# Posable legs for a small school robot

**Who and why**
- Schools use a small tabletop robot torso. It falls over whenever someone catches a cable.
- They want a pair of legs that stands it up and lets pupils pose it.
- We make to order for single schools and clubs, about 50 pairs a year.

**What it must do**
- Carry a 2 kg torso on the pair, proved at three times that. The weight is centred over the fixings, 50 mm above the torso's floor.
- Bend forward and back by at least 60° at the knee and 30° at ankle and hip.
- Keep its pose with the power off, up to a 15° forward lean of the whole robot.
- Upright, withstand a 2 N cable tug from any side, 200 mm above the table.
- Survive a 100 N hand that forces a joint past its travel or pushes sideways at the torso's floor.
- Let a teacher reset the stiffness with common hand tools, torso in place.
- Leave a way down each leg for a later lead, 4 mm thick with an 8 × 3 mm plug.

**What it must fit**
- The torso is 150 mm wide; nothing may stand out past its sides.
- Its flat floor has eight M5 fixings, at 15 and 65 mm either side of centre and 30 mm ahead and behind.
- Each group of four surrounds a recess 52 mm wide, 48 mm front to back and 6 mm deep.
- Upright, that floor sits 140 to 180 mm above the table.
- At most 120 mm front to back, and 700 g.

**Surroundings**
- Classrooms, 10 to 35 °C, handled by children: no bare metal at the joints.

**Cost and making**
- A cheap product.
- The maker is a one-person 3D-printing shop with filament printers and a pillar drill. Moulds are out, and printed diameters scatter by about 0.3 mm.

---

**What tips it and what folds it**

The robot can fail in two ways: it tips over its feet, or it folds at a joint. I start with folding. Each leg carries 10 N. In a 15° lean the torso's weight sits about 178 mm up the leg from the ankle: 110 mm of leg, 18 mm up to the torso's floor and 50 mm more. That puts it 178 × sin 15° = 46 mm ahead of the ankle, so the ankle must hold 0.46 N m, or about 0.5 with the leg's own weight. The knee sees 118 × sin 15° × 10 N = 0.31 N m. A 30° bow at the hip asks 68 × sin 30° × 10 N = 0.34 N m.

For tipping, the toe has to reach beyond 46 mm. I give the foot 70 mm ahead of the ankle and 30 mm behind. The 3 mm bevel leaves 67 and 27 mm in contact. In the full lean 21 mm of toe is then left, and a forward tug of 20 N × 21 / 200 = 2.1 N tips the robot. A 60 mm toe would leave 11 mm, and about 1 N would do it. A backward tug at 200 mm then needs 20 N × 27 / 200 = 2.7 N to tip the upright robot, ignoring the weight of the legs.

**Two legs or one column**

The torso ties both legs together, so with the feet side by side they move alike, and a single wide column with three joints would do the same job with half the pieces. Its ankle would have to hold 1 N m, though. I expect the hinge described below to settle at about that once its plastic has crept, which leaves no margin. The torso's two recesses also suit two legs at 80 mm centres. Two it is, each with a 70 mm plate and a 70 mm foot, flush with the torso at 150 mm overall and 10 mm apart.

Heights follow from the links: ankle at 35 mm, shin 60, thigh 50, and 18 from the hip to the plate's top face. The torso's floor sits at 163 mm. With the knee at 60° and ankle and hip at 30°, the torso stays level and the hip is 5 mm ahead of the ankle, so the crouch stands.

**A hinge that stays where it is put**

Servos need power to hold, and the brief wants the pose kept without it. That leaves friction. Squeezing a pin of 4.85 mm radius would take 0.5 / (0.3 × 0.00485) = 340 N on a small plastic surface. Friction on the side faces has a much longer arm. Every hinge is therefore a lug 24.5 mm wide between two cheeks 25.5 mm apart, and each side of the lug has a raised ring from 28 to 37 mm in diameter. The mean radius is 16.25 mm. With 150 N on each ring and a friction coefficient of 0.3, the hinge holds 2 × 150 × 0.3 × 0.01625 = 1.5 N m, three times what the ankle needs. The rings stand 0.45 mm high, so each cheek has only 0.05 mm to bend before it grips.

PETG creeps, and a bare screw would soon lose its pull. Three disc springs in series under the screw's head are squeezed 0.45 mm in all at 210 N, so 0.1 mm of creep costs under a quarter of the force. I estimate that 50 to 60 N goes into bending the cheeks and that the hinge settles at about 1 N m. Both figures need a test.

**Keeping the metal out of reach**

A long screw with its head and nut on the outside would be simplest, but it leaves bare metal at a child's fingertips. I put an M4 × 40 screw inside the pin instead. The pin is made in two halves with 12.5 mm heads, each seated on a 90° cone in its cheek. The halves stop 2 mm apart, so they never meet and the screw's whole pull goes through the cheeks. One half hides the lock nut in a side slot that the cheek covers, and four keys stop it turning. The other half, the sleeve, holds washer, springs and screw head.

A cap closes the sleeve. A press fit fails here: with 0.3 mm of scatter on each diameter, one cap falls out and the next splits the sleeve. A printed thread overlaps by 0.45 mm a side as drawn and still by 0.15 mm at the loosest. A notch in the cap's rim takes a small screwdriver. All pins are 49 mm long, which puts their ends 0.5 mm under the thigh's faces and 2 mm outside the narrower shin.

**The four links**

The thigh is 50 mm wide with ends of 23 mm radius, because its upper ears rise into the torso's 52 × 48 mm recess. They stand 5 mm above the plate's top face, inside the 6 mm available. The lugs at knee and hip leave only 6 mm between them, so the web that joins the thigh's cheeks is 2 mm thick. The clamped lugs keep the cheeks square.

The plate is 8 mm thick, with slots for the ears and 5.3 mm holes for the torso's screws. The slots end the hip's travel at 45°. Socket heads standing under the plate would bring that down to about 41° and leave bare metal within the hip's swing. So the torso is held by M5 × 10 button heads, 2.75 mm high, in sinks 4 mm deep, each under a bought plastic cap that covers the head and grips its hex socket. Eight screws and caps are to come in a bag with the legs; they aren't in the model yet. Ankle and knee swing 86° each way.

The sinks leave 4 mm of plate under each head. A 100 N hand at the sole, 145 mm below a hip at its stop, tilts the plate about its far edge and pulls 100 × 145 / 70 = 207 N on two screws. Round each head that shears the plate at 104 / (π × 9.5 × 4) = 0.9 MPa, which is little.

A sideways push of 100 N at the torso's floor, taken by one leg with its foot held down, bends the ankle lug most where it meets the sole: 100 N × 148 mm = 14.8 N m. The lug is 24.5 × 42 mm around a 20 × 26 mm channel, a section modulus of about 2,790 mm³, so the stress is 5.3 MPa if the lug is solid, and a little more with open fill. That pulls across the layers, so it needs a test.

The channel runs through thigh, shin and foot, and narrows to 20 × 5.6 mm behind the knee and ankle pins. A lead led round the hip plate would lie outside the leg and have to turn under the hip lug, where only 4.3 mm is free. So the hip lug has its own way behind the pin, 10 × 5.6 mm, and a groove 10 mm wide and 5 mm deep leads to it from the plate's rear edge. Over the lug the torso's recess adds height, so that a plug up to about 15 mm long can turn down into the way. A groove of the same size lets the lead out of the sole at the heel.

The plate's groove alone would leave 3 mm of its 8 mm, and (3 / 8)² = 14% of its bending strength there. A rib 20 mm wide under the groove brings the thickness back to 8 mm. The hip lug keeps 7.25 mm of wall on each side of its way, against 2.25 mm at the knee.

**Printing and assembly**

Fifty pairs never pay for moulds, so all seven printed pieces are PETG, which takes a sunny windowsill better than PLA. The foot prints on its sole. Shin and thigh print on their backs, so that layers run along them, and the plate on its rear edge. On foot, shin and plate the friction rings stand upright and touch no support. Running bores are drilled to 10 mm, which removes support and scatter together. The links would weigh about 875 g solid, so they get four walls and 25% fill. Pins, sleeves and caps are solid. Left and right legs use the same pieces.

Each leg builds upward. The shin drops over the foot, the pin goes in from the inner side and the screw with its sleeve from the outer side, then the screw is tightened to one turn past snug and capped. Thigh and plate follow in the same way. Every screw faces outward, so a teacher can reset it with a small screwdriver and a 3 mm key.

**Against the brief**

- 2 kg, proved at three times: 30 N on a leg puts 30 / (9.7 × 20.5) = 0.15 MPa on the journals. The whole leg is still to be load-tested.
- Travel: met, with 86° at the knee against 60°, and 86° at the ankle and 45° at the hip against 30°.
- 15° lean: not shown yet. A fresh ankle holds 1.5 N m against 0.5, but the 1 N m left after creep is my estimate. It must be measured on a hinge kept clamped at 35 °C; if it falls short, the hinge needs stronger springs.
- 2 N tug: met, 2.7 N at the weakest side, the rear.
- 100 N hand: to be tested. I estimate up to 13 MPa at the stops and 10 MPa in the thigh's web. The ends of the hip's slots belong in that test, since they thin to 2.2 mm in front of the sunk screw heads.
- Stiffness reset with the torso on: met. Even the hip's cap and screw face outward, 3.75 mm clear below the plate.
- Lead: met with the leg straight. From the plate's rear edge to the heel the way is nowhere less than 10 × 5 mm, against a plug of 8 × 3 mm and a lead 4 mm thick. A bent leg is to be tested: when the torso bows at the hip, the lead has to pass the 4.3 mm between the hip lug and the thigh's web. A hinge with a lead through it will not fold fully.
- Torso fixings and recesses: met. The holes lie 40 ± 25 mm from the centre and 30 mm ahead and behind, and the ears take 50 × 46 × 5 mm of a recess of 52 × 48 × 6 mm.
- 150 mm width: met only on paper. 2 × 70 + 10 = 150 mm leaves nothing for the 0.3 mm of print scatter, so plates and feet must be narrowed to 69 mm.
- Floor height: met, 163 mm within 140 to 180. Depth: met, 110 mm against 120.
- Mass: I estimate 540 g, good to a quarter, so 675 g at worst, or about 692 g with the torso's screws and caps; that is close to the 700 g allowed, so a printed pair must be weighed.
- 10 to 35 °C: PETG suits it, as it softens only near 80 °C; creep at the warm end is to be tested.
- No bare metal at the joints: met at every hinge pin, and under the plates once the torso's sunk screws have their caps.
- Cheap: not costed. Print hours, bought parts and assembly must be priced before release. Six clamped pins are most of the assembly work.

Some weak spots remain. Posing is stiff: moving both legs takes 3 N m, or 60 N at the end of the 50 mm thighs. Whether pupils can manage that is open: it must be tried with them, and if they can't, the screws must be set looser, though never below the ankle's 0.5 N m. A fork that prints wide grips less; I estimate 0.5 N m at knee and hip in the worst case, which creep could bring down to what the bow needs, so that screw must be turned further.

design.py (build123d, millimetres) builds the pieces and their assembly, and ends with product, the parts list, where each made piece names the folder of its shop programs. Its other words: bodies: what moves as one, the first standing still; joints: a tree, each at 0 in the pose drawn; flexible: thin and springy; stops: copies that meet at the end of a range; order: each copy with the way it comes from, and how far; show: about six seconds of the product at work; carries: the load of its use; yearly: how many are made in a year; spec: the ratings, loads, sizes and flows of such a product; drives: what moves each axis; tools: tool points with their payload.

FILE: design.py
"""A pair of printed, hand-posed support legs for a small robot torso.

x runs across the pair, the toes point to -y, and the soles stand on z = 0.
Each leg is foot, shin, thigh and hip plate on three parallel pins.
A screw inside each pin clamps the fork on its lug, which keeps the pose.
"""

from build123d import *


# The pair
SPAN = 150  # flush with the sides of the torso
HEIGHT = 165  # soles to the pads on the hip plates
ANKLE_Z = 35
SHIN_L = 60  # ankle to knee
THIGH_L = 50  # knee to hip
KNEE_Z = ANKLE_Z + SHIN_L
HIP_Z = KNEE_Z + THIGH_L

# The hinge, alike at ankle, knee and hip: a lug between two cheeks
LUG_W = 24.5
GAP = 0.5  # beside each lug
EAR_GAP = 0.8  # round each ear of a fork
FORK_W = LUG_W + 2 * GAP
BEVEL = 2  # outer edges of the cheeks and rims of the lugs
LEAD_IN = 0.5  # mouths of the forks and of the lugs' bores, and tips of the pins
ANKLE_SWING = 86  # each way, until the shin's flank lies on the foot
KNEE_SWING = 86  # each way, until the thigh's flank lies on the shin's shoulders
HIP_SWING = 45  # each way, to the ends of the slots; the torso's screws are sunk clear of it

# Friction lands: a raised ring on each face of a lug, on which the cheek is clamped
LAND_BORE = 28
LAND_D = 37
LAND_PLAY = 0.05  # at each cheek until the screw is tightened
LAND_H = GAP - LAND_PLAY

# Pin: two countersunk halves, the pin with the nut and the sleeve with the screw; lengths from the hinge's middle
PIN_D = 12.5
PIN_L = 49
PIN_CHAMFER = 1
PIN_PLAY = 0.3  # on the diameter, in cheek and lug
BORE = 10  # through cheeks and lug
HEAD_BORE = PIN_D + PIN_PLAY
BORE_LEAD_IN = 0.3
JOURNAL_D = BORE - PIN_PLAY
TIP_X = 1  # the halves stop short of each other, so the screw's whole pull goes through the cheeks
SEAT_X = 14  # where the 90 degree seat in a cheek meets the bore
FLOOR_X = 16  # where the nut and the washer bear
SLOT_LEAD_IN = 1.2  # over the mouth of the nut's slot
KEYS = 4  # under the pin's head; they hold the nut against the screw
KEY_W = 2
KEY_H = 1.3
KEY_X = 12.5

# Clamp: ISO 4762 M4 x 40, ISO 10511 M4, ISO 7089 M4 and three DIN 2093 A 8 disc springs in series
# One turn past snug the discs press with 210 N, of which 150 N reach each land, and take up creep and wear.
SCREW_D = 4
SCREW_L = 40
SCREW_HEAD_D = 7
SCREW_HEAD_H = 4
SCREW_KEY = 3
SCREW_HOLE = 4.5  # ISO 273 medium clearance
NUT_FLATS = 7
NUT_H = 5
NUT_HEX_H = 3.2
NUT_COLLAR_D = 6.6
NUT_PLAY = 0.2  # in its slot
WASHER_D = 9
WASHER_BORE = 4.3
WASHER_T = 0.8
DISCS = 3
DISC_D = 8
DISC_BORE = 4.2
DISC_T = 0.4
DISC_FREE_H = 0.6
DISC_SQUEEZE = 0.15
DISC_H = DISC_FREE_H - DISC_SQUEEZE
DISC_X = FLOOR_X + WASHER_T
SCREW_X = DISC_X + DISCS * DISC_H

# Cap: the plain end of the pin on the screw's side, screwed into the sleeve on a printed right-hand thread
CAP_X = 22  # it stops on the sleeve here, inside the cheek
CAP_PITCH = 1.5
CAP_TURNS = 2
CAP_SPIGOT = CAP_TURNS * CAP_PITCH
CAP_THREAD_H = 0.6  # with 45 degree flanks, which print without support
END_WALL = 1.4  # over the screw's head and its tip
NOTCH_W = 2  # in the rim, to turn the cap with a small screwdriver
SLEEVE_BORE = 9.5
CAP_CORE = SLEEVE_BORE - PIN_PLAY
CAP_BORE = 7.6

# Wiring channel through thigh, shin and foot
CHANNEL_W = 20
CHANNEL_D = 26
CHANNEL_CLEAR = 7.4  # from a pin's axis: the lead passes behind each pin in a way of 20 x 5.6, at the hip 10 x 5.6
WIRE_W = 10  # way through the hip lug, and grooves to the plate's rear edge and to the heel
WIRE_H = 5  # depth of both grooves

# Foot
FOOT_W = 70
FOOT_T = 15
TOE = 70  # ahead of the ankle
HEEL = 30  # behind it
FOOT_BEVEL = 3

# Shin; heights from the ankle axis
SHIN_W = 45
SHIN_R = 21
FORK_ROOF = 22
SHOULDER = 38
GROOVE_TOP = 50  # open wire groove down the front
GROOVE_DEPTH = 5

# Thigh
THIGH_W = 50
THIGH_R = 23
WEB_T = 2
POCKET_W = 20
POCKET_L = 30
POCKET_DEPTH = 5

# Hip plate; heights from the hip axis
# The torso's floor is bolted flat on the plate's top face; pad and ears stand free in a 52 x 48 window of it
PLATE_W = 70
PLATE_D = 80
PLATE_T = 8
PLATE_BEVEL = 1.2
PAD_H = 2
PAD_TOP = HEIGHT - HIP_Z
PLATE_TOP = PAD_TOP - PAD_H
MOUNT_D = 5.3  # ISO 273 fine clearance for the M5 screws into the torso
SINK_D = 10.5  # for their button heads, 9.5 x 2.75, each under a plastic cap
SINK_H = 4
MOUNT_X = 50
MOUNT_Y = 60
LEG_X = (SPAN - PLATE_W) / 2

# Use
TORSO_KG = 2  # design load on the pair
PROOF = 3  # times the design load
HAND_N = 100  # a hand that forces a hinge against its stop, or knocks a plate sideways
APPROACH = 5  # a piece is brought this far clear of its place before it goes in

ON_FLOOR = (Align.CENTER, Align.CENTER, Align.MIN)
HANGING = (Align.CENTER, Align.CENTER, Align.MAX)
HANGING_BEHIND = (Align.CENTER, Align.MIN, Align.MAX)


def cheek_section(width, radius):
    """The section through one ear of a fork, with its side play: x along the pin, y outward from it."""
    inner, outer = LUG_W / 2, width / 2 + EAR_GAP
    with BuildSketch() as section:
        Polygon((inner, 0), (outer, 0), (outer, radius - BEVEL), (outer - BEVEL, radius), (inner, radius), align=None)
    return section.sketch


def ear_room(width, radius, swing):
    """The room that an upright fork's two ears sweep about the x axis; its ends are the hinge's stops."""
    with BuildPart() as room:
        revolve(cheek_section(width, radius + EAR_GAP), Axis.X)
        extrude(Plane.XY.rotated((-swing, 0, 0)) * cheek_section(width, radius), amount=radius)
        mirror(about=Plane.XZ)
        mirror(about=Plane.YZ)
    return room.part


def lug_bore():
    """A lug's running bore along x, with a lead-in at each mouth."""
    face, bore = LUG_W / 2, BORE / 2
    with BuildPart() as tool:
        with BuildSketch():
            Polygon((0, 0), (face, 0), (face, bore + LEAD_IN), (face - LEAD_IN, bore), (0, bore), align=None)
            mirror(about=Plane.YZ)
        revolve(axis=Axis.X)
    return tool.part


def lands():
    """The friction lands on both faces of a lug, about the x axis; their 45 degree edges lead the fork on."""
    face, inner, outer = LUG_W / 2, LAND_BORE / 2, LAND_D / 2
    with BuildPart() as rings:
        with BuildSketch():
            Polygon((face, inner - LAND_H), (face + LAND_H, inner),
                    (face + LAND_H, outer), (face, outer + LAND_H), align=None)
            mirror(about=Plane.YZ)
        revolve(axis=Axis.X)
    return rings.part


def seat_x(diameter):
    """How far from the hinge's middle the 90 degree seat has this diameter."""
    return SEAT_X + (diameter - BORE) / 2


def fork_bore(width):
    """The countersunk seats along x in both cheeks of a fork, with keyways and a lead-in at each mouth."""
    inner, outer, bore, head = FORK_W / 2, width / 2, BORE / 2, HEAD_BORE / 2
    with BuildPart() as tool:
        with BuildSketch():
            Polygon((inner, 0), (outer, 0), (outer, head + BORE_LEAD_IN), (outer - BORE_LEAD_IN, head),
                    (seat_x(HEAD_BORE), head), (SEAT_X, bore),
                    (inner + BORE_LEAD_IN, bore), (inner, bore + BORE_LEAD_IN), align=None)
        revolve(axis=Axis.X)
        with BuildSketch(Plane.YZ.offset(inner)):
            with PolarLocations(0, KEYS):
                Rectangle(head, KEY_W + PIN_PLAY, align=(Align.MIN, Align.CENTER))
            Circle(head, mode=Mode.INTERSECT)
        extrude(amount=seat_x(HEAD_BORE) - inner)
        mirror(about=Plane.YZ)
    return tool.part


def lug_barrel(radius):
    """The round end of a lug about the x axis, with bevelled rims."""
    with BuildPart() as barrel:
        Cylinder(radius, LUG_W, rotation=(0, 90, 0))
        chamfer(barrel.edges().filter_by(GeomType.CIRCLE), BEVEL)
    return barrel.part


def channel(depth):
    """The wiring channel from that depth below a lug's axis, up behind its pin and out at its crown."""
    with BuildPart() as room:
        with Locations((0, CHANNEL_D / 2, -depth)):
            rear = (Align.CENTER, Align.MAX, Align.MIN)
            Box(CHANNEL_W, CHANNEL_D, depth - CHANNEL_CLEAR, align=rear)
            Box(CHANNEL_W, CHANNEL_D / 2 - CHANNEL_CLEAR, depth + SHIN_R, align=rear)
    return room.part


def make_foot():
    """Bevelled, flat sole with the ankle lug. Origin on the ankle axis."""
    with BuildPart() as foot:
        with Locations((0, (HEEL - TOE) / 2, -ANKLE_Z)):
            Box(FOOT_W, TOE + HEEL, FOOT_T, align=ON_FLOOR)
        chamfer(foot.edges(), FOOT_BEVEL)
        # Two shallow hollows clear the shin's ears
        add(ear_room(SHIN_W, SHIN_R, ANKLE_SWING), mode=Mode.SUBTRACT)
        Box(LUG_W, 2 * SHIN_R, ANKLE_Z - FOOT_T, align=HANGING)
        add(lug_barrel(SHIN_R))
        add(lands())
        add(lug_bore(), mode=Mode.SUBTRACT)
        # The wiring channel runs on through the sole
        add(channel(ANKLE_Z), mode=Mode.SUBTRACT)
        # A groove lets the lead out at the heel
        with Locations((0, CHANNEL_CLEAR, WIRE_H - ANKLE_Z)):
            Box(WIRE_W, HEEL, WIRE_H, align=HANGING_BEHIND, mode=Mode.SUBTRACT)
    return foot.part


def make_shin():
    """Ankle fork below, knee tongue above, wire groove in front. Origin on the ankle axis."""
    with BuildPart() as shin:
        # Cheeks
        with BuildSketch(Plane.YZ.offset(FORK_W / 2)):
            Circle(SHIN_R)
            Rectangle(2 * SHIN_R, SHOULDER, align=(Align.CENTER, Align.MIN))
        extrude(amount=(SHIN_W - FORK_W) / 2)
        chamfer(shin.faces().sort_by(Axis.X)[-1].edges().sort_by(Axis.Z)[:-1], BEVEL)
        chamfer(shin.faces().sort_by(Axis.X)[0].edges().sort_by(Axis.Z)[:-1], LEAD_IN)
        mirror(about=Plane.YZ)
        # Bridge over the fork
        with Locations((0, 0, FORK_ROOF)):
            Box(FORK_W + 2 * LEAD_IN, 2 * SHIN_R, SHOULDER - FORK_ROOF, align=ON_FLOOR)
        # Tongue
        with BuildSketch(Plane.YZ):
            with Locations((0, SHIN_L)):
                Circle(SHIN_R)
                Rectangle(2 * SHIN_R, SHIN_L - SHOULDER, align=(Align.CENTER, Align.MAX))
        extrude(amount=LUG_W / 2, both=True)
        with Locations((0, 0, SHIN_L)):
            # Two shallow hollows in the shoulders clear the thigh's ears
            add(ear_room(THIGH_W, THIGH_R, KNEE_SWING), mode=Mode.SUBTRACT)
            add(lands())
            add(lug_bore(), mode=Mode.SUBTRACT)
            # Wiring channel, from under the thigh's web down to the ankle fork
            add(channel(SHIN_L - FORK_ROOF), mode=Mode.SUBTRACT)
        add(fork_bore(SHIN_W), mode=Mode.SUBTRACT)
        # Wire groove
        with Locations((0, -SHIN_R + GROOVE_DEPTH / 2, FORK_ROOF)):
            Box(CHANNEL_W, GROOVE_DEPTH, GROOVE_TOP - FORK_ROOF, align=ON_FLOOR, mode=Mode.SUBTRACT)
    return shin.part


def make_thigh():
    """Two pocketed cheeks on a cross web, alike at both ends. Origin midway between knee and hip."""
    with BuildPart() as thigh:
        # Cheeks
        with BuildSketch(Plane.YZ.offset(FORK_W / 2)):
            SlotCenterToCenter(THIGH_L, 2 * THIGH_R, rotation=90)
        extrude(amount=(THIGH_W - FORK_W) / 2)
        chamfer(thigh.faces().sort_by(Axis.X)[-1].edges(), BEVEL)
        chamfer(thigh.faces().sort_by(Axis.X)[0].edges(), LEAD_IN)
        with BuildSketch(Plane.YZ.offset(THIGH_W / 2)):
            Rectangle(POCKET_W, POCKET_L)
        extrude(amount=-POCKET_DEPTH, mode=Mode.SUBTRACT)
        mirror(about=Plane.YZ)
        # Web with the wiring channel; it spaces the cheeks, and the clamped lugs keep them square
        with BuildSketch():
            Rectangle(FORK_W + 2 * LEAD_IN, 2 * THIGH_R)
            Rectangle(CHANNEL_W, CHANNEL_D, mode=Mode.SUBTRACT)
        extrude(amount=WEB_T / 2, both=True)
        with Locations((0, 0, -THIGH_L / 2), (0, 0, THIGH_L / 2)):
            add(fork_bore(THIGH_W), mode=Mode.SUBTRACT)
    return thigh.part


def make_hip_plate():
    """Mounting plate whose hip lug rises through it as a low pad. Origin on the hip axis."""
    with BuildPart() as plate:
        with Locations((0, 0, PLATE_TOP)):
            Box(PLATE_W, PLATE_D, PLATE_T, align=HANGING)
        chamfer(plate.edges(), PLATE_BEVEL)
        with BuildSketch(Plane.XY.offset(PLATE_TOP)):
            with GridLocations(MOUNT_X, MOUNT_Y, 2, 2):
                Circle(MOUNT_D / 2)
        extrude(amount=-PLATE_T, mode=Mode.SUBTRACT)
        # Sinks for the screws' heads and caps
        with BuildSketch(Plane.XY.offset(PLATE_TOP - PLATE_T)):
            with GridLocations(MOUNT_X, MOUNT_Y, 2, 2):
                Circle(SINK_D / 2)
        extrude(amount=SINK_H, mode=Mode.SUBTRACT)
        # The thigh's ears come up through two close slots
        add(ear_room(THIGH_W, THIGH_R, HIP_SWING), rotation=(180, 0, 0), mode=Mode.SUBTRACT)
        Box(LUG_W, 2 * THIGH_R, PAD_TOP, align=ON_FLOOR)
        # A rib keeps the plate's full thickness under the lead's groove
        with Locations((0, 0, PLATE_TOP - WIRE_H)):
            Box(CHANNEL_W, PLATE_D / 2, PLATE_T, align=HANGING_BEHIND)
        add(lug_barrel(THIGH_R))
        add(lands())
        add(lug_bore(), mode=Mode.SUBTRACT)
        # The lead's way behind the pin, and its groove from the rear edge
        with Locations((0, CHANNEL_CLEAR, PAD_TOP)):
            Box(WIRE_W, CHANNEL_D / 2 - CHANNEL_CLEAR, PAD_TOP + THIGH_R, align=HANGING_BEHIND, mode=Mode.SUBTRACT)
            Box(WIRE_W, PLATE_D / 2, PAD_H + WIRE_H, align=HANGING_BEHIND, mode=Mode.SUBTRACT)
    return plate.part


def half_pin(end):
    """Journal, countersunk head and screw hole along z, from the tip to that end."""
    journal, head = JOURNAL_D / 2, PIN_D / 2
    with BuildPart() as half:
        with BuildSketch(Plane.XZ):
            Polygon((0, TIP_X), (journal - LEAD_IN, TIP_X), (journal, TIP_X + LEAD_IN), (journal, seat_x(JOURNAL_D)),
                    (head, seat_x(PIN_D)), (head, end), (0, end), align=None)
        revolve(axis=Axis.Z)
        Cylinder(SCREW_HOLE / 2, FLOOR_X, align=ON_FLOOR, mode=Mode.SUBTRACT)
    return half.part


def key():
    """One key of the pin, standing out along x from the journal, with a 45 degree lead-in."""
    with BuildPart() as rib:
        with BuildSketch(Plane.XZ):
            Polygon((-KEY_H, KEY_X - KEY_H), (KEY_H, KEY_X + KEY_H), (KEY_H, FLOOR_X), (-KEY_H, FLOOR_X), align=None)
        extrude(amount=KEY_W / 2, both=True)
    return rib.part


def make_pin():
    """The closed half of a hinge pin, along z: keyed to its cheek, with a slot for the nut. Origin at the hinge's middle."""
    slot = NUT_FLATS + NUT_PLAY
    with BuildPart() as pin:
        add(half_pin(PIN_L / 2))
        chamfer(pin.faces().sort_by(Axis.Z)[-1].edges(), PIN_CHAMFER)
        with PolarLocations(JOURNAL_D / 2, KEYS):
            add(key())
        # Slot for the nut, which the cheek covers, with room for the screw's tip and a lead-in
        with BuildSketch(Plane.XY.offset(FLOOR_X)):
            RegularPolygon(slot / 2, 6, major_radius=False)
            Rectangle(PIN_D, slot, align=(Align.MIN, Align.CENTER))
        extrude(amount=NUT_H + NUT_PLAY, mode=Mode.SUBTRACT)
        with Locations((0, 0, FLOOR_X)):
            Box(SCREW_HOLE, slot, PIN_L / 2 - END_WALL - FLOOR_X, align=ON_FLOOR, mode=Mode.SUBTRACT)
        with BuildSketch(Plane.XZ):
            with Locations((PIN_D / 2, FLOOR_X + NUT_H + NUT_PLAY)):
                RegularPolygon(SLOT_LEAD_IN, 4)
        extrude(amount=slot / 2, both=True, mode=Mode.SUBTRACT)
    return pin.part


def thread_turn(core):
    """One turn of the cap's thread, rising from z = 0 on a core of that diameter."""
    crest, flat = core / 2 + CAP_THREAD_H, CAP_PITCH / 2 - CAP_THREAD_H
    flank = CAP_THREAD_H + flat / 3  # it runs on into the core
    with BuildPart() as turn:
        with BuildLine():
            Helix(CAP_PITCH, CAP_PITCH, crest)
        with BuildSketch(Plane.XZ):
            Polygon((crest - flank, -flat / 2 - flank), (crest, -flat / 2),
                    (crest, flat / 2), (crest - flank, flat / 2 + flank), align=None)
        sweep(is_frenet=True)
    return turn.part


def make_pin_sleeve():
    """The open half of a hinge pin, along z, which holds washer, disc springs and screw head. Origin at the hinge's middle."""
    with BuildPart() as sleeve:
        add(half_pin(CAP_X))
        with Locations((0, 0, FLOOR_X)):
            Cylinder(SLEEVE_BORE / 2, CAP_X - FLOOR_X, align=ON_FLOOR, mode=Mode.SUBTRACT)
        chamfer(sleeve.faces().sort_by(Axis.Z)[-1].inner_wires()[0].edges(), LEAD_IN)
        # Thread for the cap, from a turn below its tip out through the mouth
        with Locations([(0, 0, CAP_X - k * CAP_PITCH) for k in range(CAP_TURNS + 2)]):
            add(thread_turn(SLEEVE_BORE), mode=Mode.SUBTRACT)
    return sleeve.part


def make_pin_cap():
    """Closes the sleeve over the screw's head, along z. Origin on the face that stops on the sleeve."""
    height = PIN_L / 2 - CAP_X
    with BuildPart() as cap:
        # Threaded spigot with a 45 degree lead-in
        Cylinder(CAP_CORE / 2, CAP_SPIGOT + CAP_PITCH, align=HANGING)
        with Locations([(0, 0, -k * CAP_PITCH) for k in range(CAP_TURNS + 2)]):
            add(thread_turn(CAP_CORE))
        Cone(CAP_CORE / 2, CAP_CORE / 2 + CAP_SPIGOT, CAP_SPIGOT, align=HANGING, mode=Mode.INTERSECT)
        Cylinder(PIN_D / 2, height, align=ON_FLOOR)
        chamfer(cap.edges().sort_by(Axis.Z)[-1], PIN_CHAMFER)
        with Locations((0, 0, height - END_WALL)):
            Cylinder(CAP_BORE / 2, height + CAP_SPIGOT, align=HANGING, mode=Mode.SUBTRACT)
        with Locations((PIN_D / 2, 0, 0)):
            Box(2 * PIN_CHAMFER, NOTCH_W, height, align=ON_FLOOR, mode=Mode.SUBTRACT)
    return cap.part


def make_clamp_screw():
    """Bought socket cap screw. Origin under its head."""
    with BuildPart() as screw:
        Cylinder(SCREW_HEAD_D / 2, SCREW_HEAD_H, align=ON_FLOOR)
        Cylinder(SCREW_D / 2, SCREW_L, align=HANGING)
        chamfer(screw.edges().filter_by(GeomType.CIRCLE).sort_by(Axis.Z)[::3], BORE_LEAD_IN)
        with BuildSketch(Plane.XY.offset(SCREW_HEAD_H)):
            RegularPolygon(SCREW_KEY / 2, 6, major_radius=False)
        extrude(amount=-SCREW_HEAD_H / 2, mode=Mode.SUBTRACT)
    return screw.part


def make_lock_nut():
    """Bought nylon-insert nut, standing on z = 0."""
    with BuildPart() as nut:
        with BuildSketch():
            RegularPolygon(NUT_FLATS / 2, 6, major_radius=False)
        extrude(amount=NUT_HEX_H)
        Cylinder(NUT_COLLAR_D / 2, NUT_H, align=ON_FLOOR)
        Hole(SCREW_D / 2)
    return nut.part


def make_washer():
    """Bought washer, standing on z = 0."""
    with BuildPart() as washer:
        Cylinder(WASHER_D / 2, WASHER_T, align=ON_FLOOR)
        Hole(WASHER_BORE / 2)
    return washer.part


def make_disc_spring():
    """Bought disc spring at its fitted height, with its outer edge toward -z. Origin at its middle."""
    with BuildPart() as disc:
        with BuildSketch(Plane.XZ):
            Polygon((DISC_D / 2, -DISC_H / 2), (DISC_D / 2, DISC_T - DISC_H / 2),
                    (DISC_BORE / 2, DISC_H / 2), (DISC_BORE / 2, DISC_H / 2 - DISC_T), align=None)
        revolve(axis=Axis.Z)
    return disc.part


LEGS = {"right": -LEG_X, "left": LEG_X}
AXES = {"ankle": ANKLE_Z, "knee": KNEE_Z, "hip": HIP_Z}

if __name__ == "__main__":
    foot, shin, thigh, hip_plate = make_foot(), make_shin(), make_thigh(), make_hip_plate()
    pin, sleeve, cap = make_pin(), make_pin_sleeve(), make_pin_cap()
    screw, nut, washer, disc = make_clamp_screw(), make_lock_nut(), make_washer(), make_disc_spring()
    # Each hinge's frame has its z toward the leg's outer side, where the screw is set, and its x downward.
    hinges = [Location(Plane((x, 0, z), x_dir=(0, 0, -1), z_dir=(x, 0, 0))) for x in LEGS.values() for z in AXES.values()]
    inward = Rotation(0, 180, 0)
    stack = [Location((0, 0, DISC_X + (k + 0.5) * DISC_H), (180 * k, 0, 0)) for k in range(DISCS)]
    assembly = Compound(children=[
        *[Location((x, 0, ANKLE_Z)) * foot for x in LEGS.values()],  # Foot
        *[Location((x, 0, ANKLE_Z)) * shin for x in LEGS.values()],  # Shin
        *[Location((x, 0, KNEE_Z + THIGH_L / 2)) * thigh for x in LEGS.values()],  # Thigh
        *[Location((x, 0, HIP_Z)) * hip_plate for x in LEGS.values()],  # Hip plate
        *[hinge * inward * pin for hinge in hinges],  # Pin
        *[hinge * sleeve for hinge in hinges],  # Pin sleeve
        *[hinge * Location((0, 0, CAP_X)) * cap for hinge in hinges],  # Pin cap
        *[hinge * Location((0, 0, SCREW_X)) * screw for hinge in hinges],  # Clamp screw
        *[hinge * inward * Location((0, 0, FLOOR_X)) * nut for hinge in hinges],  # Lock nut
        *[hinge * Location((0, 0, FLOOR_X)) * washer for hinge in hinges],  # Washer
        *[hinge * place * disc for hinge in hinges for place in stack],  # Disc spring
    ])


def describe_pin(number, outward, at):
    """One hinge pin's copies and its order of assembly."""
    pin, sleeve, cap, screw, nut, washer = (
        f"{name}-{number}" for name in ("Pin", "Pin sleeve", "Pin cap", "Clamp screw", "Lock nut", "Washer"))
    discs = [f"Disc spring-{DISCS * (number - 1) + k + 1}" for k in range(DISCS)]

    def slide(copy, way, length):
        return {"put": [copy], "from": [way, 0, 0], "travel": length + APPROACH}

    return {
        "copies": [pin, sleeve, cap, screw, nut, washer, *discs],
        "order": [
            {"group": f"pin {number}", "steps": [{"put": [pin]}, {"put": [nut], "from": [0, 0, 1], "travel": PIN_D}]},
            {"group": f"screw {number}", "steps": [
                {"put": [screw]}, *[slide(copy, -outward, SCREW_L) for copy in (*discs[::-1], washer, sleeve)]]},
            slide(f"@pin {number}", -outward, THIGH_W / 2 - TIP_X),
            slide(f"@screw {number}", outward, THIGH_W),
            {**slide(cap, outward, THIGH_W / 2 - CAP_X + CAP_SPIGOT), "lead": CAP_PITCH, "at": at},
        ],
    }


def describe_leg(index, side):
    """One leg's bodies, hinges, stops and order of assembly."""
    x = LEGS[side]
    foot, shin, thigh, plate = (f"{name}-{index + 1}" for name in ("Foot", "Shin", "Thigh", "Hip plate"))
    pins = {axis: describe_pin(len(AXES) * index + k + 1, x / LEG_X, [x, 0, AXES[axis]]) for k, axis in enumerate(AXES)}
    shin_body, thigh_body, plate_body = f"{side} shin", f"{side} thigh", f"{side} hip plate"
    hinges = [  # axis, lower body, upper body, piece with the lug, piece with the fork, swing
        ("ankle", "feet", shin_body, foot, shin, ANKLE_SWING),
        ("knee", shin_body, thigh_body, shin, thigh, KNEE_SWING),
        ("hip", thigh_body, plate_body, plate, thigh, HIP_SWING),
    ]

    def lower(copy, overlap):
        return {"put": [copy], "from": [0, 0, 1], "travel": overlap + APPROACH}

    return {
        "standing": [foot],
        "bodies": {
            shin_body: [shin, *pins["ankle"]["copies"]],
            thigh_body: [thigh, *pins["knee"]["copies"], *pins["hip"]["copies"]],
            plate_body: [plate],
        },
        "joints": [
            {"name": f"{side} {axis}", "type": "hinge", "on": below, "moves": above, "at": [x, 0, AXES[axis]],
             "axis": [1, 0, 0], "range": [-swing, swing], "holds_by": [fork, lug]}
            for axis, below, above, lug, fork, swing in hinges
        ],
        "stops": [
            {"joint": f"{side} {axis}", "at": end, "between": [lug, fork]}
            for axis, _, _, lug, fork, swing in hinges for end in (-swing, swing)
        ],
        "order": [
            {"group": f"{side} leg", "steps": [
                {"put": [foot]},
                lower(shin, 2 * SHIN_R), *pins["ankle"]["order"],
                lower(thigh, 2 * THIGH_R), *pins["knee"]["order"],
                lower(plate, 2 * THIGH_R), *pins["hip"]["order"],
            ]},
            lower(f"@{side} leg", 0),
        ],
    }


def pose(ankle, knee, hip, seconds):
    """Both legs move alike, since the torso is bolted to both; a positive angle leans forward."""
    angles = dict(zip(AXES, (ankle, knee, hip)))
    return {"move": {f"{side} {axis}": angles[axis] for side in LEGS for axis in AXES}, "seconds": seconds}


right, left = (describe_leg(index, side) for index, side in enumerate(LEGS))

product = {
    "name": "Printable robot support legs",
    "yearly": 50,
    "pieces": {
        "Foot": {"folder": "foot", "material": "PETG", "finish": "#303743 plastic"},
        "Shin": {"folder": "shin", "material": "PETG", "finish": "#8d949b plastic"},
        "Thigh": {"folder": "thigh", "material": "PETG", "finish": "#6b7683 plastic"},
        "Hip plate": {"folder": "hip_plate", "material": "PETG", "finish": "#303743 plastic"},
        "Pin": {"folder": "pin", "material": "PETG", "finish": "#1f252e plastic"},
        "Pin sleeve": {"folder": "pin_sleeve", "material": "PETG", "finish": "#1f252e plastic"},
        "Pin cap": {"folder": "pin_cap", "material": "PETG", "finish": "#1f252e plastic"},
        "Clamp screw": {"bought": f"ISO4762 M{SCREW_D}x{SCREW_L}"},
        "Lock nut": {"bought": f"ISO10511 M{SCREW_D}"},
        "Washer": {"bought": f"ISO7089 M{SCREW_D}"},
        "Disc spring": {"bought": f"disc spring DIN 2093 A, {DISC_D} x {DISC_BORE} x {DISC_T}, 210 N",
                        "material": "spring steel 51CrV4", "finish": "phosphated, dark grey", "grams": 0.11, "flexible": True},
    },
    "bodies": {"feet": right["standing"] + left["standing"], **right["bodies"], **left["bodies"]},
    # The ranges run from stop to stop. The robot stands only while its weight is over the soles.
    "joints": right["joints"] + left["joints"],
    "stops": right["stops"] + left["stops"],
    "order": right["order"] + left["order"],
    # The legs are posed by hand: no motor, board or cable, and the wiring channels are left empty.
    "drives": [],
    "tools": [{"on": f"Hip plate-{k + 1}", "at": [x, 0, HEIGHT], "payload_kg": TORSO_KG / 2}
              for k, x in enumerate(LEGS.values())],
    "carries": [{"on": ["Hip plate-1", "Hip plate-2"], "newtons": 10 * TORSO_KG}],
    "show": [
        pose(30, -66, 36, 1.5),  # crouch, with the torso level
        pose(0, 0, 0, 1.2),
        pose(15, 0, -15, 1),  # carry the torso forward over the toes
        pose(5, -20, 35, 1.2),  # bow
        pose(0, 0, 0, 1.1),
    ],
    "spec": {
        "size": [SPAN, TOE + PLATE_D / 2, HIP_Z + THIGH_R],
        "grams": 540,
        "loads": [
            {"on": "Hip plate-1", "newtons": PROOF * 10 * TORSO_KG / 2, "way": [0, 0, -1]},
            {"on": "Hip plate-2", "newtons": HAND_N, "way": [-1, 0, 0]},
            *[{"joint": f"left {axis}", "newtons": HAND_N} for axis in AXES],
        ],
    },
}
